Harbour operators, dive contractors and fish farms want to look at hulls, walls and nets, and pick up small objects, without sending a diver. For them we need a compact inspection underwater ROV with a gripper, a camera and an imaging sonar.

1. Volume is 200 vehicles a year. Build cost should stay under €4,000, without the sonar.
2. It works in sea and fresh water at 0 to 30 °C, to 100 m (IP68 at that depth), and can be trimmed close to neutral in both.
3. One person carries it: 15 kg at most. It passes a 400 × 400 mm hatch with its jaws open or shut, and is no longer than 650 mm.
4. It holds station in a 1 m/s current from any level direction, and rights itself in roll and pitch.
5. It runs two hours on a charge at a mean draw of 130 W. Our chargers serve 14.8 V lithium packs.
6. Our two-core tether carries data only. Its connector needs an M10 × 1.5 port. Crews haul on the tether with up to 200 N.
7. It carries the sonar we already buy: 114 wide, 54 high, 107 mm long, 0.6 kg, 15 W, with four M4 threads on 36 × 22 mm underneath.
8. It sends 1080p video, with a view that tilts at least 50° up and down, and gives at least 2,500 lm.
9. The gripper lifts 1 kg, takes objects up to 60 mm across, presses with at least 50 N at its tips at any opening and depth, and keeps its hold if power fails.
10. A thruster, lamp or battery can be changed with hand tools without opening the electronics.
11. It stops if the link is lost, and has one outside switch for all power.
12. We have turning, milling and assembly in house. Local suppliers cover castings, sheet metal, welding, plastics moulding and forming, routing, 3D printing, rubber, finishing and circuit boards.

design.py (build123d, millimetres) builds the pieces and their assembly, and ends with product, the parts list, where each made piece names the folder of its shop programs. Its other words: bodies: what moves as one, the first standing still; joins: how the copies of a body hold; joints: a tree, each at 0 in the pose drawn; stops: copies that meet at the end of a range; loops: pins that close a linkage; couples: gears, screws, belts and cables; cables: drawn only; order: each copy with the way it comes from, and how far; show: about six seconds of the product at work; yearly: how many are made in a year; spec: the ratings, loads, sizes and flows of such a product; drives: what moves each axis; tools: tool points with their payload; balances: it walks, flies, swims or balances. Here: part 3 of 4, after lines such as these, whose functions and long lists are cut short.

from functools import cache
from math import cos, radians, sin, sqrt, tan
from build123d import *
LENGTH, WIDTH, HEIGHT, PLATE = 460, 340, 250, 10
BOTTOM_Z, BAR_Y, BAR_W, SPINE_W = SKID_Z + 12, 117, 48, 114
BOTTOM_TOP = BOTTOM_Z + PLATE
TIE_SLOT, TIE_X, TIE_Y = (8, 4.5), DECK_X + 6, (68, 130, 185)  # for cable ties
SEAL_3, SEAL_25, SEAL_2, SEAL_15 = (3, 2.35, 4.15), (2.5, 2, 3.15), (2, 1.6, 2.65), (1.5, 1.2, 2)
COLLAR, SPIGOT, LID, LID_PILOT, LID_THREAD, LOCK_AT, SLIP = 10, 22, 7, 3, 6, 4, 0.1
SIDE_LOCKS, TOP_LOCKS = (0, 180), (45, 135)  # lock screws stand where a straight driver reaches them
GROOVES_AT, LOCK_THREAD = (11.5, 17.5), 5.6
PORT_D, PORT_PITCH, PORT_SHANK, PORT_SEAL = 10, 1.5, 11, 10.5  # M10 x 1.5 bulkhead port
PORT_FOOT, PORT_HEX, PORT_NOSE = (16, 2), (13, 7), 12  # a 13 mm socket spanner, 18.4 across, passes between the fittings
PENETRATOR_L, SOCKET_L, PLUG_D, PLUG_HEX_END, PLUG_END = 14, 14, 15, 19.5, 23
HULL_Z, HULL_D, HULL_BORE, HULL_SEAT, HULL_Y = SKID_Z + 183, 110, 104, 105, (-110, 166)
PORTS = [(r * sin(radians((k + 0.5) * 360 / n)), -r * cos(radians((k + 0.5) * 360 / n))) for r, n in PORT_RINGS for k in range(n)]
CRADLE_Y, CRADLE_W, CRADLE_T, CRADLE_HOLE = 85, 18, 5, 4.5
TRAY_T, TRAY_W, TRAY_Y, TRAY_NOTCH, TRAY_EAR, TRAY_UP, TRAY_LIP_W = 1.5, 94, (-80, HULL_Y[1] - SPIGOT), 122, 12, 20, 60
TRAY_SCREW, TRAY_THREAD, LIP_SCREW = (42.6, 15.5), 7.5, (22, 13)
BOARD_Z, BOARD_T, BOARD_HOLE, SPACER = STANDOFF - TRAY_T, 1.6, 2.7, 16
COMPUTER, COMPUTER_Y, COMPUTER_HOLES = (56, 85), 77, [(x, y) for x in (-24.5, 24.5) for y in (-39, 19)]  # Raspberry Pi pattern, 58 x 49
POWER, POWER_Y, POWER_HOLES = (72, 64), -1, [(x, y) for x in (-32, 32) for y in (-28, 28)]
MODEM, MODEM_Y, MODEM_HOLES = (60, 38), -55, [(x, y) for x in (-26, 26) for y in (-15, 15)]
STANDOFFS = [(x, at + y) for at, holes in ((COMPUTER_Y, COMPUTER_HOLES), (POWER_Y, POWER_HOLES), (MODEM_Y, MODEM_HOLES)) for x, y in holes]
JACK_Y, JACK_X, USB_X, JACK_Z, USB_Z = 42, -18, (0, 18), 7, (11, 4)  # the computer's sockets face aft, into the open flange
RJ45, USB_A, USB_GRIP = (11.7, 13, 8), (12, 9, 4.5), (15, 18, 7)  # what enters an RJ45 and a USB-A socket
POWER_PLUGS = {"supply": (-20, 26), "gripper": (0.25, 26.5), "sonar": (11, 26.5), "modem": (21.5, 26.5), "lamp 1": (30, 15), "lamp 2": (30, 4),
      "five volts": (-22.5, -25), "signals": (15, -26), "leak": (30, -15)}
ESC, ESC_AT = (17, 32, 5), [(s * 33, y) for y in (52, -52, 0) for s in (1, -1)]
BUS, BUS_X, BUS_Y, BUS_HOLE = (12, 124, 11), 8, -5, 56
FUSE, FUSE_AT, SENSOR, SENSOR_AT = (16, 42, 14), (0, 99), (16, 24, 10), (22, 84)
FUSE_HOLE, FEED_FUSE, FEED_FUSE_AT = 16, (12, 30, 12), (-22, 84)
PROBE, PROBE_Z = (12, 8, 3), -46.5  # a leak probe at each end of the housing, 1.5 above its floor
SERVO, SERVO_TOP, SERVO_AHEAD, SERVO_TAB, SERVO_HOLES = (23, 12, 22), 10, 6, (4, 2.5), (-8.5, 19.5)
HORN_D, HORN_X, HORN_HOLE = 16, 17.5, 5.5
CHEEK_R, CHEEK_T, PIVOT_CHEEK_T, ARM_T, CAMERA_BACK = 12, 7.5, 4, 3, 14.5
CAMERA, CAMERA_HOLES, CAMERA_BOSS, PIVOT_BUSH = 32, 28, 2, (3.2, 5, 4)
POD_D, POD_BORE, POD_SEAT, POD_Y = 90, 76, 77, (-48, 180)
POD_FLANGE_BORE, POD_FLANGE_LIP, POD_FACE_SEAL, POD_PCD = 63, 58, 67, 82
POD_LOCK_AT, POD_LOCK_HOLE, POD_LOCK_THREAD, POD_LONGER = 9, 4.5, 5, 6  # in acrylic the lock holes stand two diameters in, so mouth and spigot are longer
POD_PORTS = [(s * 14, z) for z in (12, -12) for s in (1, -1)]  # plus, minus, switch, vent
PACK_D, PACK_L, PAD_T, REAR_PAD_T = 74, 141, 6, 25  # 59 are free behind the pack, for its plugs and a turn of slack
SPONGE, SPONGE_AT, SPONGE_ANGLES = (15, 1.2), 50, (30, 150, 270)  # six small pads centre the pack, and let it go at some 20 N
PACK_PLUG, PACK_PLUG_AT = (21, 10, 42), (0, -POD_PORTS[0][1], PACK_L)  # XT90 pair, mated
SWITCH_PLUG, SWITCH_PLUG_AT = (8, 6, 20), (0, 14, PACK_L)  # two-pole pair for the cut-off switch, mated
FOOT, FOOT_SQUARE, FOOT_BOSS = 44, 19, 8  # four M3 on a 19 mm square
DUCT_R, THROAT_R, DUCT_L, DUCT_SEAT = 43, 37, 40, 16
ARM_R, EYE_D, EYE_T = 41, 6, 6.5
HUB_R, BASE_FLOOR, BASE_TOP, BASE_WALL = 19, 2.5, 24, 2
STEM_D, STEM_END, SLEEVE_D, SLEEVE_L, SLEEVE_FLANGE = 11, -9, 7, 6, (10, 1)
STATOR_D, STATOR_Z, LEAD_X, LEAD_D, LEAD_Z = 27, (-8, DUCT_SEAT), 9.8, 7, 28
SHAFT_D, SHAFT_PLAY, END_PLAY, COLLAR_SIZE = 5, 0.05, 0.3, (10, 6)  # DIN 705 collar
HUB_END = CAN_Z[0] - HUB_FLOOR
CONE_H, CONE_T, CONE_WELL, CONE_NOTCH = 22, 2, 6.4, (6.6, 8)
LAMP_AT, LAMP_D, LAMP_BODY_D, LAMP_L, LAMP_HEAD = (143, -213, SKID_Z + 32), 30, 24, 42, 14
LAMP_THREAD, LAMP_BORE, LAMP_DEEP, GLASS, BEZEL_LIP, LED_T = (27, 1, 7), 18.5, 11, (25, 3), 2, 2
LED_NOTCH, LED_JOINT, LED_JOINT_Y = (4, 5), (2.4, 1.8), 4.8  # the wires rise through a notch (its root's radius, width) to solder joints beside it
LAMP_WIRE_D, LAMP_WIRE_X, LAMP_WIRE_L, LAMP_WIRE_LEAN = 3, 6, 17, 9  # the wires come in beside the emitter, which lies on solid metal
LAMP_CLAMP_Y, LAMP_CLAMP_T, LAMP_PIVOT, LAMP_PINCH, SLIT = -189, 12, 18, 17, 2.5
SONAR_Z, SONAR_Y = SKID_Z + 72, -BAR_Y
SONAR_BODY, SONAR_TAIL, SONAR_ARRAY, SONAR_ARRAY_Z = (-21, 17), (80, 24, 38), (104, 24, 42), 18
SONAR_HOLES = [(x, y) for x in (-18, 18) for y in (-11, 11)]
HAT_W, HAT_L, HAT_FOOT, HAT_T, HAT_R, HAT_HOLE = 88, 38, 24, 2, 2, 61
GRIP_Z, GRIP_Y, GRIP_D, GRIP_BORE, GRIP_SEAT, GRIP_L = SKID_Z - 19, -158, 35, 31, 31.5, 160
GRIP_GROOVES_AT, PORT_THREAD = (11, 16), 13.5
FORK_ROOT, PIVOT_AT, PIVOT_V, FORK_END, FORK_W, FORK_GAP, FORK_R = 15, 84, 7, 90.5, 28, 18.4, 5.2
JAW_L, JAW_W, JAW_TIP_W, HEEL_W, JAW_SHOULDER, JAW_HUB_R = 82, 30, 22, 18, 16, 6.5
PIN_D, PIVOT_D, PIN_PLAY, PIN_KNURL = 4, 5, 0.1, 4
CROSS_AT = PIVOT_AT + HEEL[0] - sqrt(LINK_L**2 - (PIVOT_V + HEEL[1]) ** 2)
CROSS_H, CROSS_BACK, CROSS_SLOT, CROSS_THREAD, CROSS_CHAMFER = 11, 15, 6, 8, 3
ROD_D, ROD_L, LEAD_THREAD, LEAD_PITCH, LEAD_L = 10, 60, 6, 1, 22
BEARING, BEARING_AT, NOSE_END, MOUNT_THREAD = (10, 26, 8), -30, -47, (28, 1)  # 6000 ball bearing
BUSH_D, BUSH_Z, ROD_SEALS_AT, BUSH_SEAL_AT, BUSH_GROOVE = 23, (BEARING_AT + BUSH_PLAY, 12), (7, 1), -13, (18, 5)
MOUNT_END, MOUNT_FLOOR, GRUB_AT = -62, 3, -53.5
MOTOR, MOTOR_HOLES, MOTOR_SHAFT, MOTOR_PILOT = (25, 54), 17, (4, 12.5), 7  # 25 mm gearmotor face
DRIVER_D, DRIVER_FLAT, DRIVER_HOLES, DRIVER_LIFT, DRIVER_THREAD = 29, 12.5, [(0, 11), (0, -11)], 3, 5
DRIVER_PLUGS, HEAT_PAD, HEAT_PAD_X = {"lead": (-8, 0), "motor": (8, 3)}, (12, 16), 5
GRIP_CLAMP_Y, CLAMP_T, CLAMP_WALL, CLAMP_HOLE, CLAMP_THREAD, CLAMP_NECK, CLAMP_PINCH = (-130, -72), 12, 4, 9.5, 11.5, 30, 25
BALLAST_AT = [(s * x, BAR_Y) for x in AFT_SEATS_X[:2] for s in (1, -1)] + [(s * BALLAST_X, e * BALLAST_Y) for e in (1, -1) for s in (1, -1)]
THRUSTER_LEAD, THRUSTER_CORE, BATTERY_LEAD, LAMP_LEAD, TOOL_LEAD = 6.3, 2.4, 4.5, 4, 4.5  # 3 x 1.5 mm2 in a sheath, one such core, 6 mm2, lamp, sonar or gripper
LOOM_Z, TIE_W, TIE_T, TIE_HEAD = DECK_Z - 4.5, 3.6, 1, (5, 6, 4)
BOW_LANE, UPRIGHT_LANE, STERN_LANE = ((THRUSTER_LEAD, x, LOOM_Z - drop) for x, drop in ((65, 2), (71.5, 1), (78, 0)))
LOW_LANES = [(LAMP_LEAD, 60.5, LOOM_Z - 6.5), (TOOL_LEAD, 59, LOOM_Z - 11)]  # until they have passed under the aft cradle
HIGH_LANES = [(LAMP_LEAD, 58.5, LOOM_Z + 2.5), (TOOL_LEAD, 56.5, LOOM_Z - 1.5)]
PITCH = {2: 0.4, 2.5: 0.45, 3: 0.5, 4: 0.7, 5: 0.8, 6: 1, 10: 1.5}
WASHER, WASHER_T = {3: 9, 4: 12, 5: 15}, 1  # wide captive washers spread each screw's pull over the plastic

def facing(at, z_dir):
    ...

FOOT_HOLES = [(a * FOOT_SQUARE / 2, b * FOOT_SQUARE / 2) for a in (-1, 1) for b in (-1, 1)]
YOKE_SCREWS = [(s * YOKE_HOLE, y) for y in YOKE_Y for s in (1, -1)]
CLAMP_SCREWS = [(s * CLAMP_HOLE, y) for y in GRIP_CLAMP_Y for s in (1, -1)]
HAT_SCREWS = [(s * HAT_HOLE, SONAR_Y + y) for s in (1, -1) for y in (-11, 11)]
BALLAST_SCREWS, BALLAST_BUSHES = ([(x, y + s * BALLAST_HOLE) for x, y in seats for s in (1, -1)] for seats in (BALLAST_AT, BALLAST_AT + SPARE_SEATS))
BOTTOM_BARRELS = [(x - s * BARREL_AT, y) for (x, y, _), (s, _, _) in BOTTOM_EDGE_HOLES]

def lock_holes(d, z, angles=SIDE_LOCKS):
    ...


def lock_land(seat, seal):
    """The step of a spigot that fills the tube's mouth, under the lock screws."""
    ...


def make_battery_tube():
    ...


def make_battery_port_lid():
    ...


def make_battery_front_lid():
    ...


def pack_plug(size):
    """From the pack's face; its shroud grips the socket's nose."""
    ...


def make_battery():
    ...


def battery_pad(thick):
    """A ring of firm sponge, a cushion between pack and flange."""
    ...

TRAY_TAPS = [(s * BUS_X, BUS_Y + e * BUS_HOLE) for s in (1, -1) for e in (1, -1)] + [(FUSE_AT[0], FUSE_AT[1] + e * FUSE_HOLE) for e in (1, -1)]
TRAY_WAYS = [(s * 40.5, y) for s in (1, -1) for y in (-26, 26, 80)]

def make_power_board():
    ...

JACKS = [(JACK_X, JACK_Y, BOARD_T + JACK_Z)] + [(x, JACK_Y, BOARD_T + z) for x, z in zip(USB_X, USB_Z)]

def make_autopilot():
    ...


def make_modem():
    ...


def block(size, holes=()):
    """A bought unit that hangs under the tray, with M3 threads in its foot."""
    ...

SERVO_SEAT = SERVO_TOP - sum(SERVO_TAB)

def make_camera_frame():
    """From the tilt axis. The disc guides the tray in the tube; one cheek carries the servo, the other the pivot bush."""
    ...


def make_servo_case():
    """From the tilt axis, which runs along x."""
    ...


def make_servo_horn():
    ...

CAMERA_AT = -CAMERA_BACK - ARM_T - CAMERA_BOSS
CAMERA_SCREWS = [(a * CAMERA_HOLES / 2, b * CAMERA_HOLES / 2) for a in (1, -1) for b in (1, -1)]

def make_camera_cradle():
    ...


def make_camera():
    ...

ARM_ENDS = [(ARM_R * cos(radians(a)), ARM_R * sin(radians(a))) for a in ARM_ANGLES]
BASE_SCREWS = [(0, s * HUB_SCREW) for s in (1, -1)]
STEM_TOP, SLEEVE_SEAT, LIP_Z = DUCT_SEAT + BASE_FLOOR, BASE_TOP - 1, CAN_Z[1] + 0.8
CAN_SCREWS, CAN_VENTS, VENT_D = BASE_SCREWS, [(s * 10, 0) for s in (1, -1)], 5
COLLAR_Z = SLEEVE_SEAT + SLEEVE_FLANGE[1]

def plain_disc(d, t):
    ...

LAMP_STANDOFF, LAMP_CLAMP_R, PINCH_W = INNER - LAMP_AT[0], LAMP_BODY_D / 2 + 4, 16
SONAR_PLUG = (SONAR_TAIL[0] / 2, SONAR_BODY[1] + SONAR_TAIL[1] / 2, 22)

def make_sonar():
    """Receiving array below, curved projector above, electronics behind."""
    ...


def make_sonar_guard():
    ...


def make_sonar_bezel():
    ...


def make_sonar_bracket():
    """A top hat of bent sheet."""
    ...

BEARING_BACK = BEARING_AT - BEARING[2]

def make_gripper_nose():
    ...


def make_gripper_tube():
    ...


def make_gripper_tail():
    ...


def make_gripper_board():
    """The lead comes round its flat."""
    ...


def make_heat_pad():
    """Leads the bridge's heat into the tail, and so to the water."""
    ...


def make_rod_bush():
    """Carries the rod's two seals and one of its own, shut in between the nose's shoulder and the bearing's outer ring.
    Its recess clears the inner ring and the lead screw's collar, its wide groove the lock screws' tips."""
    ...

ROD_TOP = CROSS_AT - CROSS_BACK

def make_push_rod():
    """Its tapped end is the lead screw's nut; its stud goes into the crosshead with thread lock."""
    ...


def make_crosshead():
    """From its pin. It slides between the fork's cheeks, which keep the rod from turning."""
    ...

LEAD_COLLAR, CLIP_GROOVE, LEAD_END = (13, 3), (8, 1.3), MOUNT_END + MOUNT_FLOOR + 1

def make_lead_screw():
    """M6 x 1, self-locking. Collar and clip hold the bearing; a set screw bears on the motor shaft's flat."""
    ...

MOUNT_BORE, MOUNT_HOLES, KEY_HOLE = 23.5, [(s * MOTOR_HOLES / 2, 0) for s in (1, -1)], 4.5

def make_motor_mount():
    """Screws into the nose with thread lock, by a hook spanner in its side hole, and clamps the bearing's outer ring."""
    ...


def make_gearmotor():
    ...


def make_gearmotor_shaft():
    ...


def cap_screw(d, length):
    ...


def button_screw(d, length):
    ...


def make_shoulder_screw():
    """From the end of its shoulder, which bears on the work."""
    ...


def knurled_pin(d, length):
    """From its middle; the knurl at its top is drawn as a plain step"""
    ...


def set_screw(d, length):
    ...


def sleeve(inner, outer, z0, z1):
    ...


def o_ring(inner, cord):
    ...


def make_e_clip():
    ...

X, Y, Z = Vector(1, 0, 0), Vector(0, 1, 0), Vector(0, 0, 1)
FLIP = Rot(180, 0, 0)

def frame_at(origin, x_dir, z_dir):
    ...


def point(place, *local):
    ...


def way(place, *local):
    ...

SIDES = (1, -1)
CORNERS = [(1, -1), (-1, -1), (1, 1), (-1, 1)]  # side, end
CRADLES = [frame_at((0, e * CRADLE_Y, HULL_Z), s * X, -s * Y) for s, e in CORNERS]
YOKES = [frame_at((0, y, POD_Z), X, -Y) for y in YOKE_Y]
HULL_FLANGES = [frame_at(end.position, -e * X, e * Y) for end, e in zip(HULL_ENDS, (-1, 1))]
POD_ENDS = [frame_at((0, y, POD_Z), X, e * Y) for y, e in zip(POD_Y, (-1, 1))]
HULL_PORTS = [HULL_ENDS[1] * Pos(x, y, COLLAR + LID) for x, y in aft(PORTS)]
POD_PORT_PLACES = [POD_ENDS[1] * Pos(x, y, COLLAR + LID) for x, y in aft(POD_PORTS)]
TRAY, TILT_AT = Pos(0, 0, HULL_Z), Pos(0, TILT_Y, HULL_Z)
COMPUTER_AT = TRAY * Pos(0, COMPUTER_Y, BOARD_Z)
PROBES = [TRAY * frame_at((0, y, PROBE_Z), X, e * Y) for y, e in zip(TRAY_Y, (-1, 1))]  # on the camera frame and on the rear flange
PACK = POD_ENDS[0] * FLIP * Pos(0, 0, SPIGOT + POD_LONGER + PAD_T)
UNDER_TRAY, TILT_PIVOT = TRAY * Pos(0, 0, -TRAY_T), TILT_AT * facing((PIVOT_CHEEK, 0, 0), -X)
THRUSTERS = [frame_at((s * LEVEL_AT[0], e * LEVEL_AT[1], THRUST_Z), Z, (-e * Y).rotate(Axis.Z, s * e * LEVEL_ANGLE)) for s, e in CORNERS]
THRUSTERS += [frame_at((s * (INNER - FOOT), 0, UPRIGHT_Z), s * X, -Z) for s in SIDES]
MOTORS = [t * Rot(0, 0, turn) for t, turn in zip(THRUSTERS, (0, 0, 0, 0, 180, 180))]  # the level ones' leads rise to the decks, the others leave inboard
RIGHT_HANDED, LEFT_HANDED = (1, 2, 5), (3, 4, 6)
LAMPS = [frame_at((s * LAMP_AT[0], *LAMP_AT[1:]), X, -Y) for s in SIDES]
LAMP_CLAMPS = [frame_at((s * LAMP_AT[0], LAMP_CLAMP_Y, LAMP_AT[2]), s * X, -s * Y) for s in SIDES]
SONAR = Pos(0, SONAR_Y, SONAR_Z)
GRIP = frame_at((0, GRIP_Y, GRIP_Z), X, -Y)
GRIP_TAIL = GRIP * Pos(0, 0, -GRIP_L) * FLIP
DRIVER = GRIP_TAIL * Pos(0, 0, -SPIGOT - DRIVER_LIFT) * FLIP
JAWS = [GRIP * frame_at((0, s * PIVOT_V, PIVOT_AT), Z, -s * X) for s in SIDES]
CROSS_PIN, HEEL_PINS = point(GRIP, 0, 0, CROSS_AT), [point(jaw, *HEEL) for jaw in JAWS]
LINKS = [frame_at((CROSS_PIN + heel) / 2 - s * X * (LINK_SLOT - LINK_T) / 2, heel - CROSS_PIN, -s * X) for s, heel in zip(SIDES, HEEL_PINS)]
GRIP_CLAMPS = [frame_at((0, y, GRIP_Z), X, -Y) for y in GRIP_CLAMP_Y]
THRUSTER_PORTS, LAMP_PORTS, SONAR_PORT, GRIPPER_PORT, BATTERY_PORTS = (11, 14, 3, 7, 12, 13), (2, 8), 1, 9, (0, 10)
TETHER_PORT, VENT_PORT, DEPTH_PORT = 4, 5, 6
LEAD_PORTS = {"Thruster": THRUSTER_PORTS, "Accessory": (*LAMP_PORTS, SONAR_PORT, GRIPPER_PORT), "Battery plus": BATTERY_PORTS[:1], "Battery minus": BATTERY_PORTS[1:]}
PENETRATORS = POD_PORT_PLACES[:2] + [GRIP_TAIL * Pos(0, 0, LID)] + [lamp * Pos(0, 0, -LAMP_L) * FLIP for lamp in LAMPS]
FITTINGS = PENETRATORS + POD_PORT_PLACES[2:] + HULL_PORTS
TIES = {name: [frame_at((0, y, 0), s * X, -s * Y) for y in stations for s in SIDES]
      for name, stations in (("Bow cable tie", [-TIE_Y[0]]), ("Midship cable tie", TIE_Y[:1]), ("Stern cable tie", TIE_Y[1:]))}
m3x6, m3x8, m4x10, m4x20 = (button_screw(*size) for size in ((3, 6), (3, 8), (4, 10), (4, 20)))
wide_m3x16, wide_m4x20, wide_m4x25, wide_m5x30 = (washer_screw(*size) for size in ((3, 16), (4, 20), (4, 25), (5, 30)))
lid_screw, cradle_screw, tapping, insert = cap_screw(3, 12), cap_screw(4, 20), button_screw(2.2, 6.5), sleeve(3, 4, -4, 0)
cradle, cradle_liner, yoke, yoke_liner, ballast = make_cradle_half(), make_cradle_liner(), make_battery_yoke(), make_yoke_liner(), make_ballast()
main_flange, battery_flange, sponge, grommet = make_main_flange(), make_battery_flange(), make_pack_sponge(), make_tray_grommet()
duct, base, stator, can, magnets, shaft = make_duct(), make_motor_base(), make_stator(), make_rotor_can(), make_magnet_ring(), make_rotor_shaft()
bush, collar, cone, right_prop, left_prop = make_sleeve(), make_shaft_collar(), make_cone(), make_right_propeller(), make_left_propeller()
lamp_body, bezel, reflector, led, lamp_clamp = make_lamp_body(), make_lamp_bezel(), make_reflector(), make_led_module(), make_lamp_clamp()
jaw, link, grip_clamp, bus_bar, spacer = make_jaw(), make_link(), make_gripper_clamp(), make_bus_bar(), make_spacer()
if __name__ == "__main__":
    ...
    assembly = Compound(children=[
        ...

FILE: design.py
        *[TRAY * Pos(x, y, BOARD_Z + BOARD_T) * spacer for x, y in STANDOFFS[:4]],  # Spacer
        TRAY * Pos(0, COMPUTER_Y - 10, BOARD_Z + BOARD_T + SPACER) * make_autopilot(),  # Autopilot-1
        TRAY * Pos(0, POWER_Y, BOARD_Z) * make_power_board(),  # Power board-1
        TRAY * Pos(0, MODEM_Y, BOARD_Z) * make_modem(),  # Tether modem-1
        *[TRAY * Pos(x, y, BOARD_Z + BOARD_T + (k < 4) * (SPACER + BOARD_T)) * button_screw(2.5, 8) for k, (x, y) in enumerate(STANDOFFS)],  # Board screw
        *[UNDER_TRAY * Pos(at) * block(ESC) for at in ESC_AT],  # Speed controller
        *[UNDER_TRAY * Pos(s * BUS_X, BUS_Y) * bus_bar for s in SIDES],  # Bus bar
        UNDER_TRAY * Pos(FUSE_AT) * block(FUSE, (-FUSE_HOLE, FUSE_HOLE)),  # Main fuse-1
        UNDER_TRAY * Pos(SENSOR_AT) * block(SENSOR),  # Current sensor-1
        UNDER_TRAY * Pos(FEED_FUSE_AT) * block(FEED_FUSE),  # Feed fuse-1
        *[place * block(PROBE) for place in PROBES],  # Leak probe
        *[TRAY * Pos(at) * m3x8 for at in TRAY_TAPS],  # Terminal screw
        # Camera tilt
        TILT_AT * make_camera_frame(),  # Camera frame-1
        *[TRAY * facing((s * LIP_SCREW[0], TRAY_Y[0], LIP_SCREW[1]), Y) * insert for s in SIDES],  # Frame insert
        TILT_AT * make_servo_case(),  # Tilt servo-1
        TILT_AT * make_servo_horn(),  # Tilt servo horn-1
        *[TILT_AT * facing((SERVO_SEAT + SERVO_TAB[1], y, 0), X) * button_screw(2.2, 9.5) for y in SERVO_HOLES],  # Servo screw
        TILT_AT * make_camera_cradle(),  # Camera cradle-1
        *[TILT_AT * facing((HORN_X + ARM_T, 0, s * HORN_HOLE), X) * cap_screw(2, 6) for s in SIDES],  # Horn screw
        TILT_PIVOT * insert,  # Frame insert-3
        TILT_PIVOT * sleeve(*PIVOT_BUSH[:2], 0, PIVOT_BUSH[2]),  # Tilt bush-1
        TILT_PIVOT * Pos(0, 0, PIVOT_BUSH[2]) * m3x8,  # Tilt screw-1
        TILT_AT * frame_at((0, CAMERA_AT, 0), X, -Y) * make_camera(),  # Camera-1
        *[TILT_AT * facing((x, CAMERA_AT - BOARD_T, z), -Y) * tapping for x, z in CAMERA_SCREWS],  # Camera screw
        # Battery housing
        POD_ENDS[0] * FLIP * make_battery_tube(),  # Battery tube-1
        *[end * battery_flange for end in POD_ENDS],  # Battery flange
        *[end * Pos(0, 0, -at - POD_LONGER) * o_ring(72, SEAL_3[0]) for end in POD_ENDS for at in GROOVES_AT],  # Battery radial O-ring
        *[end * Pos(0, 0, COLLAR - SEAL_25[1] / 2) * o_ring(POD_FACE_SEAL, SEAL_25[0]) for end in POD_ENDS],  # Battery face O-ring
        *[end * facing(*hole) * make_shoulder_screw() for end in POD_ENDS for hole in lock_holes(lock_land(POD_SEAT, SEAL_3), -POD_LOCK_AT)],  # Battery lock screw
        POD_ENDS[0] * Pos(0, 0, COLLAR) * make_battery_front_lid(),  # Battery front lid-1
        POD_ENDS[1] * Pos(0, 0, COLLAR) * make_battery_port_lid(),  # Battery port lid-1
        PACK * make_battery(),  # Battery-1
        PACK * Pos(PACK_PLUG_AT) * pack_plug(PACK_PLUG),  # Pack plug-1
        PACK * Pos(SWITCH_PLUG_AT) * pack_plug(SWITCH_PLUG),  # Switch plug-1
        PACK * FLIP * battery_pad(PAD_T),  # Battery pad-1
        PACK * Pos(0, 0, PACK_L) * battery_pad(REAR_PAD_T),  # Battery rear pad-1
        *[PACK * Pos(0, 0, PACK_L / 2 + s * SPONGE_AT) * Rot(0, 0, -a) * sponge for s in SIDES for a in SPONGE_ANGLES],  # Pack sponge
        *[place * yoke for place in YOKES],  # Battery yoke
        *[place * yoke_liner for place in YOKES],  # Yoke liner
        *[Pos(x, y, BOTTOM_Z) * FLIP * wide_m4x25 for x, y in YOKE_SCREWS],  # Yoke screw
        # Thrusters
        *[t * duct for t in THRUSTERS],  # Duct
        *[t * facing((FOOT, y, z), X) * insert for t in THRUSTERS for y, z in FOOT_HOLES],  # Duct insert
        *[t * facing((FOOT + PLATE, y, z), X) * wide_m3x16 for t in THRUSTERS for y, z in FOOT_HOLES],  # Thruster screw
        *[m * base for m in MOTORS],  # Motor base
        *[m * Pos(x, y, DUCT_SEAT + EYE_T) * button_screw(2.2, 13) for m in MOTORS for x, y in ARM_ENDS],  # Arm screw
        *[m * stator for m in MOTORS],  # Thruster stator
        *[m * end * bush for m in MOTORS for end in (Pos(0, 0, SLEEVE_SEAT), Pos(0, 0, STEM_END) * FLIP)],  # Sleeve bearing
        *[m * can for m in MOTORS],  # Rotor can
        *[m * magnets for m in MOTORS],  # Rotor magnets
        *[m * shaft for m in MOTORS],  # Rotor shaft
        *[m * Pos(0, 0, COLLAR_Z) * collar for m in MOTORS],  # Shaft collar
        *[m * facing((0, (SHAFT_D - SHAFT_PLAY) / 2 + 3, COLLAR_Z + COLLAR_SIZE[1] / 2), Y) * set_screw(3, 3) for m in MOTORS],  # Collar screw
        *[MOTORS[k - 1] * right_prop for k in RIGHT_HANDED],  # Right-hand propeller
        *[MOTORS[k - 1] * left_prop for k in LEFT_HANDED],  # Left-hand propeller
        *[m * Pos(0, 0, BASE_TOP) * cone for m in MOTORS],  # Nose cone
        *[m * Pos(x, y, BASE_TOP + CONE_T) * button_screw(2.9, 9.5) for m in MOTORS for x, y in BASE_SCREWS],  # Nose screw
        *[m * Pos(0, 0, HUB_END) * FLIP * cone for m in MOTORS],  # Tail cone
        *[m * Pos(x, y, HUB_END - CONE_T) * FLIP * m3x8 for m in MOTORS for x, y in CAN_SCREWS],  # Hub screw
        # Lamps and sonar
        *[lamp * lamp_body for lamp in LAMPS],  # Lamp body
        *[lamp * Pos(0, 0, -LAMP_DEEP) * led for lamp in LAMPS],  # LED module
        *[lamp * reflector for lamp in LAMPS],  # Reflector
        *[lamp * Pos(0, 0, -SEAL_15[1] / 2) * o_ring(19.5, SEAL_15[0]) for lamp in LAMPS],  # Lamp O-ring
        *[lamp * plain_disc(*GLASS) for lamp in LAMPS],  # Lamp window
        *[lamp * bezel for lamp in LAMPS],  # Lamp bezel
        *[place * lamp_clamp for place in LAMP_CLAMPS],  # Lamp clamp
        *[place * facing((-PINCH_W / 2, LAMP_PINCH, 0), -X) * cap_screw(3, 16) for place in LAMP_CLAMPS],  # Pinch screw
        *[place * facing((LAMP_STANDOFF + PLATE, -LAMP_PIVOT, 0), X) * wide_m4x20 for place in LAMP_CLAMPS],  # Lamp screw
        SONAR * make_sonar(),  # Sonar-1
        SONAR * Pos(0, SONAR_BODY[0]) * make_sonar_guard(),  # Sonar guard-1
        SONAR * Pos(0, SONAR_BODY[0] - SONAR_ARRAY[2], SONAR_ARRAY_Z) * make_sonar_bezel(),  # Sonar bezel-1
        Pos(0, SONAR_Y, BOTTOM_TOP) * make_sonar_bracket(),  # Sonar bracket-1
        *[SONAR * Pos(x, y, -HAT_T) * FLIP * m4x10 for x, y in SONAR_HOLES],  # Sonar screw
        *[Pos(x, y, BOTTOM_TOP + HAT_T) * m4x10 for x, y in HAT_SCREWS],  # Bracket screw
        # Gripper
        GRIP * make_gripper_nose(),  # Gripper nose-1
        GRIP * FLIP * make_gripper_tube(),  # Gripper tube-1
        GRIP_TAIL * make_gripper_tail(),  # Gripper tail-1
        *[end * Pos(0, 0, -at) * o_ring(28, SEAL_2[0]) for end in (GRIP, GRIP_TAIL) for at in GRIP_GROOVES_AT],  # Gripper O-ring
        *[GRIP * facing(*hole) * m3x8 for hole in lock_holes(GRIP_D, -LOCK_AT)],  # Nose lock screw
        *[GRIP_TAIL * facing(*hole) * m3x6 for hole in lock_holes(GRIP_D, -LOCK_AT)],  # Tail lock screw
        DRIVER * make_gripper_board(),  # Gripper board-1
        DRIVER * Pos(HEAT_PAD_X, 0) * make_heat_pad(),  # Thermal pad-1
        *[DRIVER * Pos(at) * sleeve(BOARD_HOLE, 5, -DRIVER_LIFT, 0) for at in DRIVER_HOLES],  # Gripper board spacer
        *[DRIVER * Pos(x, y, BOARD_T) * button_screw(2.5, 8) for x, y in DRIVER_HOLES],  # Gripper board screw
        GRIP * make_rod_bush(),  # Rod bush-1
        *[GRIP * Pos(0, 0, at) * o_ring(9.5, SEAL_2[0]) for at in ROD_SEALS_AT],  # Rod O-ring
        GRIP * Pos(0, 0, BUSH_SEAL_AT) * o_ring(19.5, SEAL_2[0]),  # Bush O-ring-1
        GRIP * Pos(0, 0, ROD_TOP) * make_push_rod(),  # Push rod-1
        GRIP * Pos(0, 0, CROSS_AT) * make_crosshead(),  # Crosshead-1
        *[place * link for place in LINKS],  # Link
        *[place * jaw for place in JAWS],  # Jaw
        *[facing(at, s * X) * knurled_pin(PIN_D, HEEL_W) for at, s in zip((CROSS_PIN, *HEEL_PINS), (1, *SIDES))],  # Link pin
        *[facing(place.position, X) * knurled_pin(PIVOT_D, FORK_W) for place in JAWS],  # Pivot pin
        GRIP * make_lead_screw(),  # Lead screw-1
        GRIP * Pos(0, 0, BEARING_BACK) * sleeve(BEARING[0], 15.1, 0, BEARING[2]),  # Bearing inner ring-1
        GRIP * Pos(0, 0, BEARING_BACK) * sleeve(15.7, BEARING[1], 0, BEARING[2]),  # Bearing outer ring-1
        GRIP * Pos(0, 0, BEARING_BACK - 1) * make_e_clip(),  # Bearing clip-1
        GRIP * make_motor_mount(),  # Motor mount-1
        GRIP * Pos(0, 0, MOUNT_END) * make_gearmotor(),  # Gripper gearmotor-1
        GRIP * Pos(0, 0, MOUNT_END) * make_gearmotor_shaft(),  # Gearmotor shaft-1
        *[GRIP * Pos(x, y, MOUNT_END + MOUNT_FLOOR) * m3x8 for x, y in MOUNT_HOLES],  # Motor screw
        GRIP * facing((0, MOTOR_SHAFT[0] / 2 - 0.5 + 4, GRUB_AT), Y) * set_screw(3, 4),  # Drive screw-1
        *[place * grip_clamp for place in GRIP_CLAMPS],  # Gripper clamp
        *[place * facing((-CLAMP_PINCH, -PINCH_W / 2, 0), -Y) * cap_screw(3, 16) for place in GRIP_CLAMPS],  # Pinch screw
        *[Pos(x, y, BOTTOM_TOP) * wide_m4x20 for x, y in CLAMP_SCREWS],  # Gripper clamp screw
    ])


# ---------------------------------------------------------------- the product


def copies(name, last, first=1):
    return [f"{name}-{k}" for k in range(first, last + 1)]


def nth(name, each, n):
    """The copies that belong to the nth of several like units."""
    return copies(name, each * n, each * (n - 1) + 1)


def put(names, comes_from=None, travel=40):
    step = {"put": [names] if isinstance(names, str) else names}
    return step if comes_from is None else {**step, "from": [round(v, 4) for v in comes_from], "travel": travel}


def group(name, *steps):
    return {"group": name, "steps": list(steps)}


def stretch(names):
    return {"put": names, "in_place": "opened"}


def one_by_one(names, ways, travel=20):
    return [put(name, w, travel) for name, w in zip(names, ways)]


def propeller_of(n):
    return f"Right-hand propeller-{RIGHT_HANDED.index(n) + 1}" if n in RIGHT_HANDED else f"Left-hand propeller-{LEFT_HANDED.index(n) + 1}"


def thruster_steps(n):
    nose, foot = way(THRUSTERS[n - 1], 0, 0, 1), way(THRUSTERS[n - 1], 1, 0, 0)
    upper, lower = nth("Sleeve bearing", 2, n)
    return [
        group(f"rotor {n}", put(f"Rotor can-{n}"), put(f"Rotor shaft-{n}", nose, 50), put(f"Rotor magnets-{n}", nose, 50)),
        group(f"duct {n}", put(f"Duct-{n}"), put(nth("Duct insert", 4, n), foot, 10)),
        group(f"thruster {n}", put(f"Motor base-{n}"), put(upper, nose, 20), put(lower, -nose, 20), put(f"Thruster stator-{n}", -nose, 50),
              put(f"@rotor {n}", -nose, 50), put(f"Shaft collar-{n}", nose, 20), put(f"Collar screw-{n}", way(MOTORS[n - 1], 0, 1, 0), 20),
              put(propeller_of(n), -nose, 50), put(f"Tail cone-{n}", -nose, 20), put(nth("Hub screw", 2, n), -nose, 30),
              put(f"Nose cone-{n}", nose, 20), put(nth("Nose screw", 2, n), nose, 30), put(f"@duct {n}", -nose, 70), put(nth("Arm screw", 4, n), nose, 40)),
    ]


BOTTOM_BUSHES = len(HAT_SCREWS + BALLAST_BUSHES)


def deck_steps(n):
    return [
        group(f"float {n}", put(f"Float core-{n}"), put(nth("Float anchor", 2, n), -Z, 30), put(f"Float cover-{n}", Z, 80)),
        group(f"deck {n}", put(f"Deck plate-{n}"), put(copies("Thread bush", BOTTOM_BUSHES + 2 * n, BOTTOM_BUSHES + 2 * n - 1), -Z, 15),
              put(copies("Barrel nut", len(BOTTOM_BARRELS) + 2 * n, len(BOTTOM_BARRELS) + 2 * n - 1), -Z, 15), put(f"@thruster {n}", -Z),
              put(nth("Thruster screw", 4, n), Z, 20), put(f"@float {n}", Z), put(nth("Float screw", 2, n), -Z, 110)),
        group(f"cradle half {n}", put(f"Cradle half-{n}"), *one_by_one([f"Cradle dowel-{n}", f"Cradle liner-{n}"], [way(CRADLES[n - 1], -1, 0, 0)] * 2, 70)),
    ]


def side_steps(n):
    out, port = SIDES[n - 1] * X, 3 + n
    return [
        group(f"lamp {n}", put(f"Lamp body-{n}"), put(f"Port O-ring-{port}", Y, 10), put(f"Penetrator-{port}", Y, 20),
              put(f"LED module-{n}", -Y, 20), put(f"Reflector-{n}", -Y, 20),
              put(f"Lamp O-ring-{n}", -Y, 10), put(f"Lamp window-{n}", -Y, 10), put(f"Lamp bezel-{n}", -Y, 20), put(f"Lamp clamp-{n}", Y, 50),
              put(f"Pinch screw-{n}", -out, 25)),
        group(f"side {n}", put(f"Side plate-{n}"), put(f"@lamp {n}", -out), put(f"Lamp screw-{n}", out, 25), put(f"@thruster {4 + n}", -out),
              put(nth("Thruster screw", 4, 4 + n), out, 20),
              *[step for k in (0, 1) for step in (put(f"@deck {n + 2 * k}", -out), put(nth("Frame screw", 2, 4 * n - 3 + k), out, 35))]),
    ]

def gripper_steps():
    return [
        group("bush", put("Rod bush-1"), stretch(copies("Rod O-ring", 2) + ["Bush O-ring-1"])),
        group("linkage", put("Crosshead-1"), put("Push rod-1", Y, 20), put("Link-1", Z, 30), put("Link-2", -Z, 30), put("Link pin-1", X, 25), put("Jaw-1", -Y, 30), put("Jaw-2", -Y, 30),
              *one_by_one(copies("Link pin", 3, 2), (X, -X), 25)),
        group("spindle", put("Lead screw-1"), put(["Bearing inner ring-1", "Bearing outer ring-1"], Y, 30), put("Bearing clip-1", -X, 20)),
        group("gripper drive", put("Motor mount-1"), put(["Gripper gearmotor-1", "Gearmotor shaft-1"], Y, 30), put(copies("Motor screw", 2), -Y, 35)),
        group("tail", put("Gripper tail-1"), stretch(copies("Gripper O-ring", 4, 3)), put("Port O-ring-3", Y, 10), put("Penetrator-3", Y, 20),
              put(["Thermal pad-1", *copies("Gripper board spacer", 2)], -Y, 10), put("Gripper board-1", -Y, 10), put(copies("Gripper board screw", 2), -Y, 15)),
        group("gripper", put("Gripper nose-1"), stretch(copies("Gripper O-ring", 2)), put("@bush", Y, 70), put("@linkage", -Y, 120),
              put(copies("Pivot pin", 2), X, 35), put("@spindle", Y, 60), put("@gripper drive", Y, 30), put("Drive screw-1", Z, 20), put("Gripper tube-1", Y, 130),
              *one_by_one(copies("Nose lock screw", 2), (X, -X)),
              *one_by_one(copies("Gripper clamp", 2), (Y, Y), 130), put(copies("Pinch screw", 4, 3), -Z, 25), put("@tail", Y, 40),
              *one_by_one(copies("Tail lock screw", 2), (X, -X))),
    ]


def battery_steps():
    return [
        group("battery front", put("Battery flange-1"), stretch(copies("Battery radial O-ring", 2)), put("Battery face O-ring-1", -Y, 10),
              put("Battery front lid-1", -Y, 20), put(nth("Lid screw", 6, 3), -Y, 20), put("Battery pad-1", Y, 10)),
        group("battery rear", put("Battery flange-2"), stretch(copies("Battery radial O-ring", 4, 3)), put("Battery face O-ring-2", Y, 10),
              put("Battery port lid-1", Y, 20), put(nth("Lid screw", 6, 4), Y, 20),
              put(copies("Port O-ring", 2) + copies("Port O-ring", len(PENETRATORS) + 2, len(PENETRATORS) + 1), Y, 10),
              *one_by_one([*copies("Penetrator", 2), "Vent plug-2", "Cut-off switch-1"], [Y] * len(POD_PORTS)), put("Battery rear pad-1", -Y, 10)),
        group("pack", put("Battery-1"), *one_by_one(copies("Pack sponge", 6), [way(PACK * Rot(0, 0, -a), 1, 0, 0) for a in SPONGE_ANGLES * 2], 10)),
        group("battery housing", put("Battery tube-1"), put("@battery front", -Y, 30), *one_by_one(copies("Battery lock screw", 2), (X, -X)), put("@pack", Y, 180),
              put(["Pack plug-1", "Switch plug-1"], Y, 60), put("@battery rear", Y, 60), *one_by_one(copies("Battery lock screw", 4, 3), (X, -X))),
        *[group(f"yoke {n}", put(f"Battery yoke-{n}"), put(f"Yoke liner-{n}", -Z, 100)) for n in (1, 2)],
    ]


def housing_steps():
    """The bulkhead fittings have only short pigtails, which turn with them."""
    sockets = [name for kind, ports in LEAD_PORTS.items() for name in copies(f"{kind} socket", len(ports))]
    return [
        group("port lid", put("Port lid-1"), put(copies("Port O-ring", len(FITTINGS), len(FITTINGS) - len(PORTS) + 1), Y, 10),
              *one_by_one(sockets + ["Vent plug-1", "Depth sensor-1", "Tether socket-1"], [Y] * len(PORTS), 30)),
        group("tray", put("Tray-1"), put(copies("Standoff", len(STANDOFFS)), -Z, 15), stretch(copies("Tray grommet", len(TRAY_WAYS))),
              put(copies("Bus bar", 2) + ["Main fuse-1", "Feed fuse-1", "Current sensor-1"] + copies("Speed controller", 6), -Z, 20),
              put(copies("Terminal screw", 6), Z, 20)),
        group("camera frame", put("Camera frame-1"), put(copies("Frame insert", 2), Y, 10), put("Frame insert-3", -X, 10), put("Leak probe-1", Y, 10),
              put(["Tilt servo-1", "Tilt servo horn-1"], X, 40), put(copies("Servo screw", 2), X, 25)),
        group("camera", put("Camera cradle-1"), put("Camera-1", -Y, 20), put(copies("Camera screw", 4), -Y, 25)),
        group("chassis", put("Main flange-2"), stretch(copies("Main radial O-ring", 4, 3)), put("Leak probe-2", -Y, 10), put("@tray", -Y, 30),
              put(copies("Tray screw", 2), -Y, 15), put("@camera frame", -Y, 20), put(copies("Tray screw", 4, 3), Y, 15),
              put(["Computer-1", "Power board-1", "Tether modem-1"], Z), put(copies("Spacer", 4), Z), put("Autopilot-1", Z), put(copies("Board screw", len(STANDOFFS)), Z),
              put(["Network plug-1", *copies("USB plug", 2)], Y, 75), put("@camera", -Y), put(copies("Horn screw", 2), X, 15), put("Tilt bush-1", -X, 10), put("Tilt screw-1", -X, 15), put("Main face O-ring-2", Y, 10),
              put("@port lid", Y, 20), put(nth("Lid screw", 6, 2), Y, 30)),
        group("dome end", put("Main flange-1"), stretch(copies("Main radial O-ring", 2)), put("Main face O-ring-1", -Y, 10), put("Dome-1", -Y, 20),
              put("Dome ring-1", -Y, 50), put(nth("Lid screw", 6, 1), -Y, 50)),
        group("main housing", put("Main tube-1"), put("@chassis", Y, 340), put("@dome end", -Y, 80),
              *one_by_one(copies("Main lock screw", 4), [way(end, *out) for end in HULL_FLANGES for _, out in lock_holes(HULL_D, 0, TOP_LOCKS)]),
              *one_by_one([f"@cradle half {n}" for n in (1, 2, 3, 4)], [s * X for s, _ in CORNERS], 70),
              *one_by_one(copies("Cradle clamp screw", 4), [s * X for s, _ in CORNERS], 25)),
    ]


ORDER = [
    *[step for n in range(1, 7) for step in thruster_steps(n)], *[step for n in range(1, 5) for step in deck_steps(n)], *side_steps(1), *side_steps(2),
    *gripper_steps(), *battery_steps(), *housing_steps(),
    group("sonar", put(["Sonar-1", "Sonar guard-1", "Sonar bezel-1"]), put("Sonar bracket-1", -Z), put(copies("Sonar screw", 4), -Z, 70)),
    put("Bottom plate-1"), put(copies("Thread bush", len(HAT_SCREWS)), -Z, 15), put(copies("Thread bush", BOTTOM_BUSHES, len(HAT_SCREWS) + 1), Z, 15),
    put(copies("Barrel nut", len(BOTTOM_BARRELS)), Z, 15), put(copies("Ballast", len(BALLAST_AT)), -Z, 15), put(copies("Ballast screw", len(BALLAST_SCREWS)), -Z, 25),
    put("@gripper", -Z), put(copies("Gripper clamp screw", 4), Z, 25),
    put("@battery housing", Z), put("@yoke 1", Z, 110), put("@yoke 2", Z, 110), put(copies("Yoke screw", 4), -Z, 25), put("@sonar", Z, 110),
    put(copies("Bracket screw", 4), Z, 120),
    *[step for n, s in enumerate(SIDES) for step in (put(f"@side {n + 1}", s * X, 120), put(copies("Frame screw", 8 * n + 8, 8 * n + 5), s * X, 35))],
    put("@main housing", Z, 150), put(copies("Cradle screw", 8), Z, 90),
    *[put(copies(f"{kind} plug", len(ports)), Y, 20) for kind, ports in LEAD_PORTS.items()],
    *[{"put": copies(name, len(places)), "in_place": "tied"} for name, places in TIES.items()],
]


RED, BLACK_LEAD, WHITE, BLUE = (f"{colour} rubber" for colour in ("red", "black", "white", "blue"))
AUTOPILOT = Vector(0, COMPUTER_Y - 10, HULL_Z + BOARD_Z + 2 * BOARD_T + SPACER)
MODEM_AT = Vector(0, MODEM_Y, HULL_Z + BOARD_Z + BOARD_T)
BEND = 3.1  # diameters


def lead(d, *corners, finish=BLACK_LEAD, ends_on="frame"):
    """A cable along straight runs, with bends of a little over three diameters."""
    path = [Vector(c) for c in corners]
    runs = [(b - a).normalized() for a, b in zip(path, path[1:])]
    through = [(path[0], runs[0])]
    for at, before, after in zip(path[1:], runs, runs[1:]):
        back = BEND * d * tan(radians(before.get_angle(after)) / 2)
        through += [(at - before * back, before), (at + after * back, after)]
    through.append((path[-1], runs[-1]))
    bodies = ["frame"] * (len(through) - 1) + [ends_on]
    return {"d": d, "finish": finish, "through": [[body, [round(v, 2) for v in at], [round(v, 3) for v in along]] for body, (at, along) in zip(bodies, through)]}


def inside(port):
    return point(HULL_PORTS[port], 0, 0, -PORT_SHANK)


def on_tray(x, y, z):
    return Vector(x, y, HULL_Z + z)


def plug(name, rise=0):
    x, y = POWER_PLUGS[name]
    return on_tray(x, POWER_Y + y, BOARD_Z + BOARD_T + rise)


def in_lane(lane, side, y):
    return Vector(side * lane[1], y, lane[2])


def by_port(port, lane, side):
    """From a lane beside the main housing round to a port's plug, within the frame's length."""
    end = point(HULL_PORTS[port], 0, 0, PLUG_END)
    turn = end + Y * (BEND * lane[0] + 0.2)
    return in_lane(lane, side, turn.Y), turn, end


def from_port(port, straight, x, y, z):
    """A pigtail leaves its socket and bears away to a lane inside the housing."""
    return inside(port), inside(port) - Y * straight, on_tray(x, y, z)


def down_to(name, x, high):
    """Along a lane over the tray, and across to a plug of the power board."""
    end = plug(name)
    return on_tray(x, end.Y + 9, high), on_tray(end.X, end.Y, high), end


def cores(d, apart, *corners, finishes=(RED, BLACK_LEAD), **more):
    """Single wires side by side."""
    return [lead(d, *[Vector(c) + apart * (k - (len(finishes) - 1) / 2) for c in corners], finish=finish, **more) for k, finish in enumerate(finishes)]


def thin_lead(k, side, port, joins_at, *start):
    """A lamp's, the sonar's or the gripper's lead joins the loom, passes under the aft cradle and rises behind it."""
    low, high = LOW_LANES[k], HIGH_LANES[k]
    return lead(low[0], *start, in_lane(low, side, joins_at), in_lane(low, side, CRADLE_Y + CRADLE_W / 2 + 4), in_lane(high, side, TIE_Y[1] - 6), *by_port(port, high, side))


def outer_cables():
    """Sheathed leads run aft under the decks, above the jets, and end in plugs on the rear lid"""
    cables = []
    for k, s in enumerate(SIDES):
        bow, stern, upright = (point(MOTORS[n], HUB_R, 0, LEAD_Z) for n in (k, k + 2, k + 4))
        bow_knee, knee = (Vector(at.X - s * 23, at.Y + along, LOOM_Z) for at, along in ((bow, 23), (stern, -23)))
        for n, lane, joins_at, start in ((k, BOW_LANE, bow_knee.Y, (bow, (bow.X, bow.Y, LOOM_Z), bow_knee)),
                                         (k + 2, STERN_LANE, knee.Y, (stern, (stern.X, stern.Y, LOOM_Z), knee)), (k + 4, UPRIGHT_LANE, 0, (upright,))):
            cables.append(lead(THRUSTER_LEAD, *start, in_lane(lane, s, joins_at), *by_port(THRUSTER_PORTS[n], lane, s)))
        lamp, low = point(PENETRATORS[3 + k], 0, 0, PENETRATOR_L), BOTTOM_TOP + 7
        cables.append(thin_lead(0, s, LAMP_PORTS[k], -56, lamp, lamp + Y * 16, (lamp.X - s * 16, -BAR_Y + 14, low), (s * 72, -BAR_Y + 14, low), (s * 62, -56, low)))
        for e, finish in zip(SIDES, (RED, BLACK_LEAD)):
            wire = [(0, 0.6, PORT_SHANK - LAMP_L), (3, 0.6, -LAMP_DEEP - LAMP_WIRE_L - 0.5), (3.8, 0.6, 3 - LAMP_DEEP - LAMP_WIRE_L),
                  *[(LAMP_WIRE_X + 0.5, y, LED_T - LAMP_DEEP + 1.2) for y in (0.6, LED_JOINT_Y)]]
            cables.append(lead(1.2, *[point(LAMPS[k], x, e * y, z) for x, y, z in wire], finish=finish))
        pole, end = point(PENETRATORS[k], 0, 0, PENETRATOR_L), point(HULL_PORTS[BATTERY_PORTS[k]], 0, 0, PLUG_END)
        turn = pole + Y * (BEND * BATTERY_LEAD + 0.2)
        cables.append(lead(BATTERY_LEAD, pole, turn, (end.X, turn.Y, end.Z), end, finish=(RED, BLACK_LEAD)[k]))
    sonar, tail = point(SONAR, *SONAR_PLUG) + X * 8, point(PENETRATORS[2], 0, 0, PENETRATOR_L)
    return cables + [
        thin_lead(1, 1, SONAR_PORT, -25, sonar, sonar + X * 20, sonar + Vector(20, 40, 0)),
        thin_lead(1, -1, GRIPPER_PORT, 48, tail, (tail.X, 48, tail.Z), (-62, 48, tail.Z)),
    ]


def power_cables():
    """From the pack to fuse and bus bars, and on to the speed controllers and boards"""
    under, cables = -TRAY_T, []
    plus, minus = (on_tray(s * BUS_X, BUS_Y, under - BUS[2]) for s in SIDES)
    fuse, sensor, feed = (on_tray(*at, under - size[2]) for at, size in ((FUSE_AT, FUSE), (SENSOR_AT, SENSOR), (FEED_FUSE_AT, FEED_FUSE)))
    for n, (x, y) in enumerate(ESC_AT):
        s, deep = SIDES[n % 2], (-19.5, -27, -23)[n // 2]
        for bar, at, finish in ((plus, -2, RED), (minus, -8, BLACK_LEAD)):
            low = -23 if bar.X * x > 0 else -30
            cables.append(lead(2.5, on_tray(x - s * 7, y + at, under - ESC[2]), on_tray(x - s * 7, y + at, low), on_tray(bar.X, y + at, low), (bar.X, y + at, bar.Z), finish=finish))
        port, lane = THRUSTER_PORTS[n], s * 33
        cables += cores(THRUSTER_CORE, X * THRUSTER_CORE, *from_port(port, 8, s * 28, 142, deep + 2), on_tray(lane, 120, deep), on_tray(lane, y + 12, deep),
              on_tray(lane, y + 12, under - ESC[2]), finishes=(BLUE, WHITE, "green rubber"))
    for k, (s, finish) in enumerate(zip(SIDES, (RED, BLACK_LEAD))):
        pole, way_out = point(PACK * Pos(PACK_PLUG_AT), s * 5.5, 0, PACK_PLUG[2]), point(PENETRATORS[k], 0, 0, -PORT_SHANK)
        r = BEND * BATTERY_LEAD + 0.2  # one turn of slack: the cap comes 90 out before the pack is unplugged
        coil = [(way_out.X, pole.Y + y, pole.Z + z) for y, z in ((r, -2 * r), (-r - 3, -2 * r), (-r - 3, 0))]
        cables.append(lead(BATTERY_LEAD, pole, pole + Y * r, *coil, way_out, finish=finish))
    switch_plug = point(PACK * Pos(SWITCH_PLUG_AT), 0, 0, SWITCH_PLUG[2])
    fold = [switch_plug + Vector(at) for at in ((0, 34, 0), (-4, 34, -9), (-4, -14, -9), (6, -14, -9), (6, 35, -9))]
    slot, supply, switch = TRAY_WAYS[4], plug("supply"), point(POD_PORT_PLACES[2], 0, 0, -PORT_SHANK)
    tail = [point(PENETRATORS[2], 0, 0, -PORT_SHANK), *[point(DRIVER, x, 0, z) for x, z in ((-1.6, -8), (-1.6, -1.6), (-14.6, -1.6), (-14.6, 14), (-5.5, 14))],
          point(DRIVER, *DRIVER_PLUGS["lead"], BOARD_T)]
    return cables + [
        lead(BATTERY_LEAD, *from_port(BATTERY_PORTS[0], 10, 0, 138, -9.5), fuse + Vector(0, FUSE[1] / 2, 6), finish=RED),
        lead(BATTERY_LEAD, fuse + Vector(-4, -14, 0), fuse + Vector(-4, -14, -20), sensor + Vector(2, 9, -24), sensor + Vector(2, 9, 0), finish=RED),
        lead(BATTERY_LEAD, sensor + Vector(-4, -8, 0), sensor + Vector(-4, -8, -25), plus + Vector(0, 32, -24), plus + Y * 32, finish=RED),
        lead(BATTERY_LEAD, inside(BATTERY_PORTS[1]), (minus.X, minus.Y + 32, inside(BATTERY_PORTS[1]).Z), minus + Y * 32),
        lead(2.5, plus + Y * 45, plus + Vector(0, 45, -12), feed + Vector(0, -11, -11), feed - Y * 11, finish=RED),
        lead(2.5, feed + Y * 11, feed + Vector(0, 11, -10), on_tray(-24, 60, -35), on_tray(-33, 34, -34), on_tray(slot[0], slot[1] + 3, -22), on_tray(slot[0], slot[1] + 3, 28),
              (supply.X + 2.5, supply.Y + 2, HULL_Z + 28), supply + X * 2.5, finish=RED),
        lead(2.5, minus + Y * 19, minus + Vector(0, 19, -10), on_tray(slot[0], slot[1] - 3, -16), on_tray(slot[0], slot[1] - 3, 25), (supply.X - 2.5, supply.Y, HULL_Z + 25),
              supply - X * 2.5),
        *cores(1.2, X * 1.3, switch_plug, *fold, switch - Y * 4, switch),
        *cores(1.3, X * 1.4, *from_port(LAMP_PORTS[0], 8, 31, 150, 18), on_tray(31.5, 40, 19), *down_to("lamp 1", 30, 22)),
        *cores(1.3, X * 1.4, *from_port(LAMP_PORTS[1], 8, -31, 150, 18), on_tray(-31.5, 50, 19), on_tray(-31.5, 31, 34), *down_to("lamp 2", 22, 32)),
        *cores(1.3, X * 1.4, *from_port(SONAR_PORT, 5, 10, 150, 28), on_tray(10, 105, 40), *down_to("sonar", 10, 40)),
        *cores(1.3, X * 1.4, *from_port(GRIPPER_PORT, 5, -9, 150, 28), on_tray(-6, 105, 41), *down_to("gripper", -6, 41), finishes=(RED, WHITE, BLACK_LEAD)),
        *cores(1.5, X * 4, plug("five volts"), plug("five volts", 31), AUTOPILOT + Vector(-15, -19, 14), AUTOPILOT + Vector(-15, -19, 8)),
        *cores(1.2, X * 2.5, plug("five volts") + Y * 2, plug("five volts", 22) + Y * 2, on_tray(-14, 22, 30), on_tray(-14, 31, 19), on_tray(-14, 44, 19),
              on_tray(-14, 44, BOARD_Z + BOARD_T)),
        *cores(1.3, X * 2.5, plug("modem"), plug("modem", 19), plug("modem", 19) + Vector(2, -55, 0), MODEM_AT + Vector(14, 6, 19), MODEM_AT + Vector(14, 6, 9)),
        *cores(1.3, Z * 1.3, *tail, finishes=(RED, WHITE, BLACK_LEAD)),
        *cores(1.3, Z * 2.5, point(DRIVER, *DRIVER_PLUGS["motor"], BOARD_T), point(DRIVER, *DRIVER_PLUGS["motor"], MOUNT_END - MOTOR[1] + GRIP_L - SPIGOT - DRIVER_LIFT)),
    ]


def signal_cables():
    cables, pair = [], (WHITE, BLACK_LEAD)
    for n, (x, y) in enumerate(ESC_AT):
        s, k = SIDES[n % 2], n // 2
        pin, (way_x, way_y) = AUTOPILOT + Vector(s * 15, 6 * k, 8 - 2 * (s > 0)), TRAY_WAYS[(2, 0, 0)[k] + 3 * (n % 2)]
        slot, end, high = way_y + (-4, -4, 4)[k], y + (7, 13, -5)[k], (17, 15, 18)[k]
        lane = [on_tray(s * 37, slot + 14, high), on_tray(s * 37, pin.Y, high)] if k else []
        cables.append(lead(1.2, on_tray(s * 40, end, -TRAY_T - ESC[2]), on_tray(s * 40, end, -11), on_tray(way_x, slot, -11), on_tray(way_x, slot, high), *lane,
              (pin.X + s * 15, pin.Y, pin.Z + 5), pin + Z * 5, pin, finish=WHITE))
    sensor, tether = on_tray(*SENSOR_AT, -TRAY_T - SENSOR[2]), MODEM_AT + Vector(14, -6, 9)
    network, camera_usb, sonar_usb = (point(COMPUTER_AT, *at) + Y * USB_GRIP[1] for at in JACKS)
    camera, servo = point(TILT_AT, 0, CAMERA_AT - 1, CAMERA / 2), point(TILT_AT, -6, SERVO[0] - SERVO_AHEAD, 0)
    header, (way_x, way_y) = AUTOPILOT + Vector(0, 26, 6), TRAY_WAYS[1]
    for probe, e in zip(PROBES, (1, -1)):
        start, slot = point(probe, 0, 0, -PROBE[2]), way_y - 3 * e
        cables += cores(1, Y * 1.1 + X * 1.1, start, start + Y * 12 * e, on_tray(0, slot - 12 * e, PROBE_Z), on_tray(28, slot, -38), on_tray(way_x, slot, -24), on_tray(way_x, slot, 23),
              plug("leak", 15 + 2 * e) - Y * 2 * e, plug("leak") - Y * 2 * e, finishes=pair)
    return cables + [
        *cores(1.2, Y * 1.3, sensor + X * 5, sensor + Vector(5, 0, -4), on_tray(way_x, SENSOR_AT[1], sensor.Z - HULL_Z - 4), on_tray(way_x, SENSOR_AT[1], 26), header + Vector(20, 0, 7),
              header + Vector(8, 0, 7), header + X * 8, finishes=(RED, WHITE, BLACK_LEAD)),
        *cores(1.2, X * 1.4, *from_port(TETHER_PORT, 22, 19, 120, 40), (19, tether.Y, HULL_Z + 40), tether, finishes=(BLUE, WHITE)),
        lead(2.5, network, network + Y * 9, on_tray(JACK_X, network.Y + 9, 33), on_tray(-21, 110, 43), on_tray(-21, -25, 43), MODEM_AT + Vector(-20, 0, 21),
              MODEM_AT + Vector(-20, 0, 8), finish=BLUE),
        lead(2.5, inside(SONAR_PORT) + X * 2, inside(SONAR_PORT) + Vector(2, -10, 0), sonar_usb + Y * 8, sonar_usb, finish=BLUE),
        *cores(1, X * 1.1, *from_port(DEPTH_PORT, 6, -10, 146, 35), on_tray(-12, 115, 40), header + Vector(-10, 0, 7.5), header - X * 10, finishes=(BLUE, WHITE)),
        *cores(1, X * 1.1, *[at - Z * 1.2 for at in from_port(DEPTH_PORT, 6, -10, 146, 35)], on_tray(-15.5, 115, 40), on_tray(-17, 20, 41), plug("five volts", 29) + Y * 4,
              plug("five volts") + Y * 4),
        lead(2, plug("signals"), plug("signals", 35), header + Vector(4, 0, 11.5), header + X * 4, finish="grey rubber"),
        lead(1, servo, servo + Y * 8, on_tray(-6, TRAY_Y[0] - 12, 37), on_tray(-6, TRAY_Y[0] + 6, 37), AUTOPILOT + Vector(-12, -12, 13), AUTOPILOT + Vector(-12, -12, 8),
              finish="orange rubber"),
        *cores(1, X * 1.2, servo - X * 3, servo + Vector(-3, 8, 0), on_tray(-9, TRAY_Y[0] - 12, 33), on_tray(-9, TRAY_Y[0] + 6, 33), plug("five volts", 25) - Y * 3,
              plug("five volts") - Y * 3),
        lead(2, camera_usb, camera_usb + Y * 9, on_tray(0, camera_usb.Y + 9, 36), on_tray(0, 110, 46), on_tray(0, -40, 46), on_tray(0, TRAY_Y[0] + 6, 27),
              on_tray(0, -98, 27), camera + Vector(0, 10, 9), camera, ends_on="camera"),
    ]


def made(material, finish, folder, **more):
    return {"folder": folder, "material": material, "finish": finish, **more}


def bought(name, material="stainless steel 316", finish=None, **more):
    return {"bought": name, "material": material, "finish": finish or material, **more}


def seal(size):
    return bought(f"ORING {size}", "rubber NBR", "black rubber")


def thread(male, d, pitch, start, end):
    return {"male": male, "d": d, "pitch": pitch, "from": list(start), "to": list(end)}


def axial(male, d, pitch, z0, z1, x=0, y=0):
    return thread(male, d, pitch, (x, y, z0), (x, y, z1))


def fitting(name, grams, finish="black anodised", nose=()):
    return bought(name, "aluminium 6061-T6", finish, grams=grams, threads=[axial(True, PORT_D, PORT_PITCH, 0, -PORT_SHANK), *nose])


def bulkhead_socket(pins):
    return fitting(f"keyed underwater bulkhead socket M10 x 1.5, {pins}, 300 m, with pigtails", 8, nose=[axial(True, PORT_NOSE, 1, PORT_HEX[1], SOCKET_L)])


def cable_plug(pins, finish):
    return bought(f"keyed underwater cable plug with 13 mm hexagon locking sleeve, {pins}, 300 m", "acetal (POM)", finish, grams=5,
          threads=[axial(False, PORT_NOSE, 1, PORT_HEX[1] + 0.5, SOCKET_L)])


def with_washer(d, length):
    return bought(f"button head socket screw M{d} x {length} with captive {WASHER[d]} mm washer and nylon locking patch", finish="blackened steel",
          threads=[axial(True, d, PITCH[d], 0, WASHER_T - length)])


ALLOY, ANODISED, BLACK, STEEL, ACETAL = "aluminium 6061-T6", "#26282c anodised", "black plastic", "stainless steel 316", "acetal (POM)"
SERVO_NAME = "metal-geared micro servo 5 V 0.25 N m with potentiometer"
GEARMOTOR_NAME = "25 mm brushed DC gear motor 12 V 3.6 A, 20:1 gearbox, 500 rpm, 0.5 N m, with suppression capacitors"
MOTOR_NAME = "frameless brushless outer-rotor motor 31 x 24, 14 poles of N42SH, overmoulded for flooded running, sensorless, 14.8 V 24 A 4200 rpm 0.67 N m"
SONAR_NAME = "multibeam imaging sonar 12 to 32 V 15 W, 300 m"
BLACK_SCREWS = ("Bracket screw", "Nose lock screw", "Tail lock screw", "Lid screw")
CONTACTS = {"Thruster": ("3 pins 25 A", BLACK), "Accessory": ("6 pins 5 A", "grey plastic"),
      "Battery plus": ("1 pin 60 A, male at the bulkhead", "#b02020 plastic"), "Battery minus": ("1 pin 60 A, female at the bulkhead", BLACK)}
PIECES = {
    "Side plate": made("HDPE", BLACK, "side_plate"),
    "Bottom plate": made("HDPE", BLACK, "bottom_plate"),
    "Deck plate": made("HDPE", BLACK, "deck_plate"),
    "Float cover": made("ASA", "#e8cc1e plastic", "float_cover"),
    "Float core": made("foam", "#d8d2b0 plastic", "float_core"),
    "Float anchor": made("PVC", "grey plastic", "float_anchor"),
    "Ballast": made(STEEL, STEEL, "ballast"),
    "Cradle half": made(ALLOY, ANODISED, "cradle_half"),
    "Main tube": made(ALLOY, "#33373d anodised", "main_tube"),
    "Main flange": made(ALLOY, ANODISED, "main_flange"),
    "Dome": made("acrylic", "clear", "dome"),
    "Dome ring": made(ALLOY, ANODISED, "dome_ring"),
    "Port lid": made(ALLOY, ANODISED, "port_lid"),
    "Tray": made("aluminium 5052-H32", "aluminium", "tray"),
    "Power board": made("FR4", "green", "power_board"),
    "Camera frame": made("PA12", BLACK, "camera_frame"),
    "Camera cradle": made("PA12", BLACK, "camera_cradle"),
    "Battery tube": made("acrylic", "clear", "battery_tube"),
    "Battery flange": made(ALLOY, ANODISED, "battery_flange"),
    "Battery front lid": made(ALLOY, ANODISED, "battery_front_lid"),
    "Battery port lid": made(ALLOY, ANODISED, "battery_port_lid"),
    "Battery yoke": made("ABS", BLACK, "battery_yoke"),
    "Duct": made("PC", BLACK, "duct"),
    "Motor base": made("PC", BLACK, "motor_base"),
    "Rotor can": made("stainless steel 430", "black paint", "rotor_can"),
    "Rotor shaft": made(STEEL, STEEL, "rotor_shaft"),
    "Right-hand propeller": made("PC", BLACK, "right_propeller"),
    "Left-hand propeller": made("PC", BLACK, "left_propeller"),
    "Nose cone": made("PC", BLACK, "cone"),
    "Tail cone": made("PC", BLACK, "cone"),
    "Lamp body": made(ALLOY, ANODISED, "lamp_body", threads=[axial(True, *LAMP_THREAD[:2], 0, 2 - LAMP_THREAD[2])]),
    "Lamp bezel": made(ALLOY, "aluminium", "lamp_bezel", threads=[axial(False, *LAMP_THREAD[:2], -1, 1 - LAMP_THREAD[2])]),
    "Reflector": made(ALLOY, "polished aluminium", "reflector"),
    "Lamp clamp": made(ACETAL, BLACK, "lamp_clamp"),
    "Sonar bracket": made("aluminium 5052-H32", ANODISED, "sonar_bracket"),
    "Gripper nose": made(ALLOY, ANODISED, "gripper_nose", threads=[axial(False, *MOUNT_THREAD, NOSE_END, BEARING_BACK - 1)]),
    "Gripper tube": made(ALLOY, ANODISED, "gripper_tube"),
    "Gripper tail": made(ALLOY, ANODISED, "gripper_tail"),
    "Gripper board": made("FR4", "green", "gripper_board"),
    "Rod bush": made(ACETAL, "white plastic", "rod_bush"),
    "Push rod": made(STEEL, STEEL, "push_rod", threads=[axial(True, LEAD_THREAD, 1, 2, CROSS_THREAD), axial(False, LEAD_THREAD, LEAD_PITCH, -ROD_L, LEAD_L - ROD_L)]),
    "Crosshead": made(STEEL, STEEL, "crosshead", threads=[axial(False, LEAD_THREAD, 1, -CROSS_BACK, -CROSS_SLOT)]),
    "Link": made("phosphor bronze", "bronze", "link"),  # so that it doesn't gall on its stainless pins
    "Jaw": made(ACETAL, BLACK, "jaw"),
    "Lead screw": made("phosphor bronze", "bronze", "lead_screw",
          threads=[axial(True, LEAD_THREAD, LEAD_PITCH, BEARING_AT + LEAD_COLLAR[1] + 2, BEARING_AT + LEAD_COLLAR[1] + LEAD_L)]),
    "Motor mount": made(ALLOY, "aluminium", "motor_mount", threads=[axial(True, *MOUNT_THREAD, BEARING_BACK, NOSE_END - 1)]),
    "Gripper clamp": made(ACETAL, BLACK, "gripper_clamp"),
    "Thruster stator": bought(MOTOR_NAME, "copper", "#1d3a2a plastic", grams=78),
    "Rotor magnets": bought(MOTOR_NAME, "steel", "dark grey paint", grams=20),
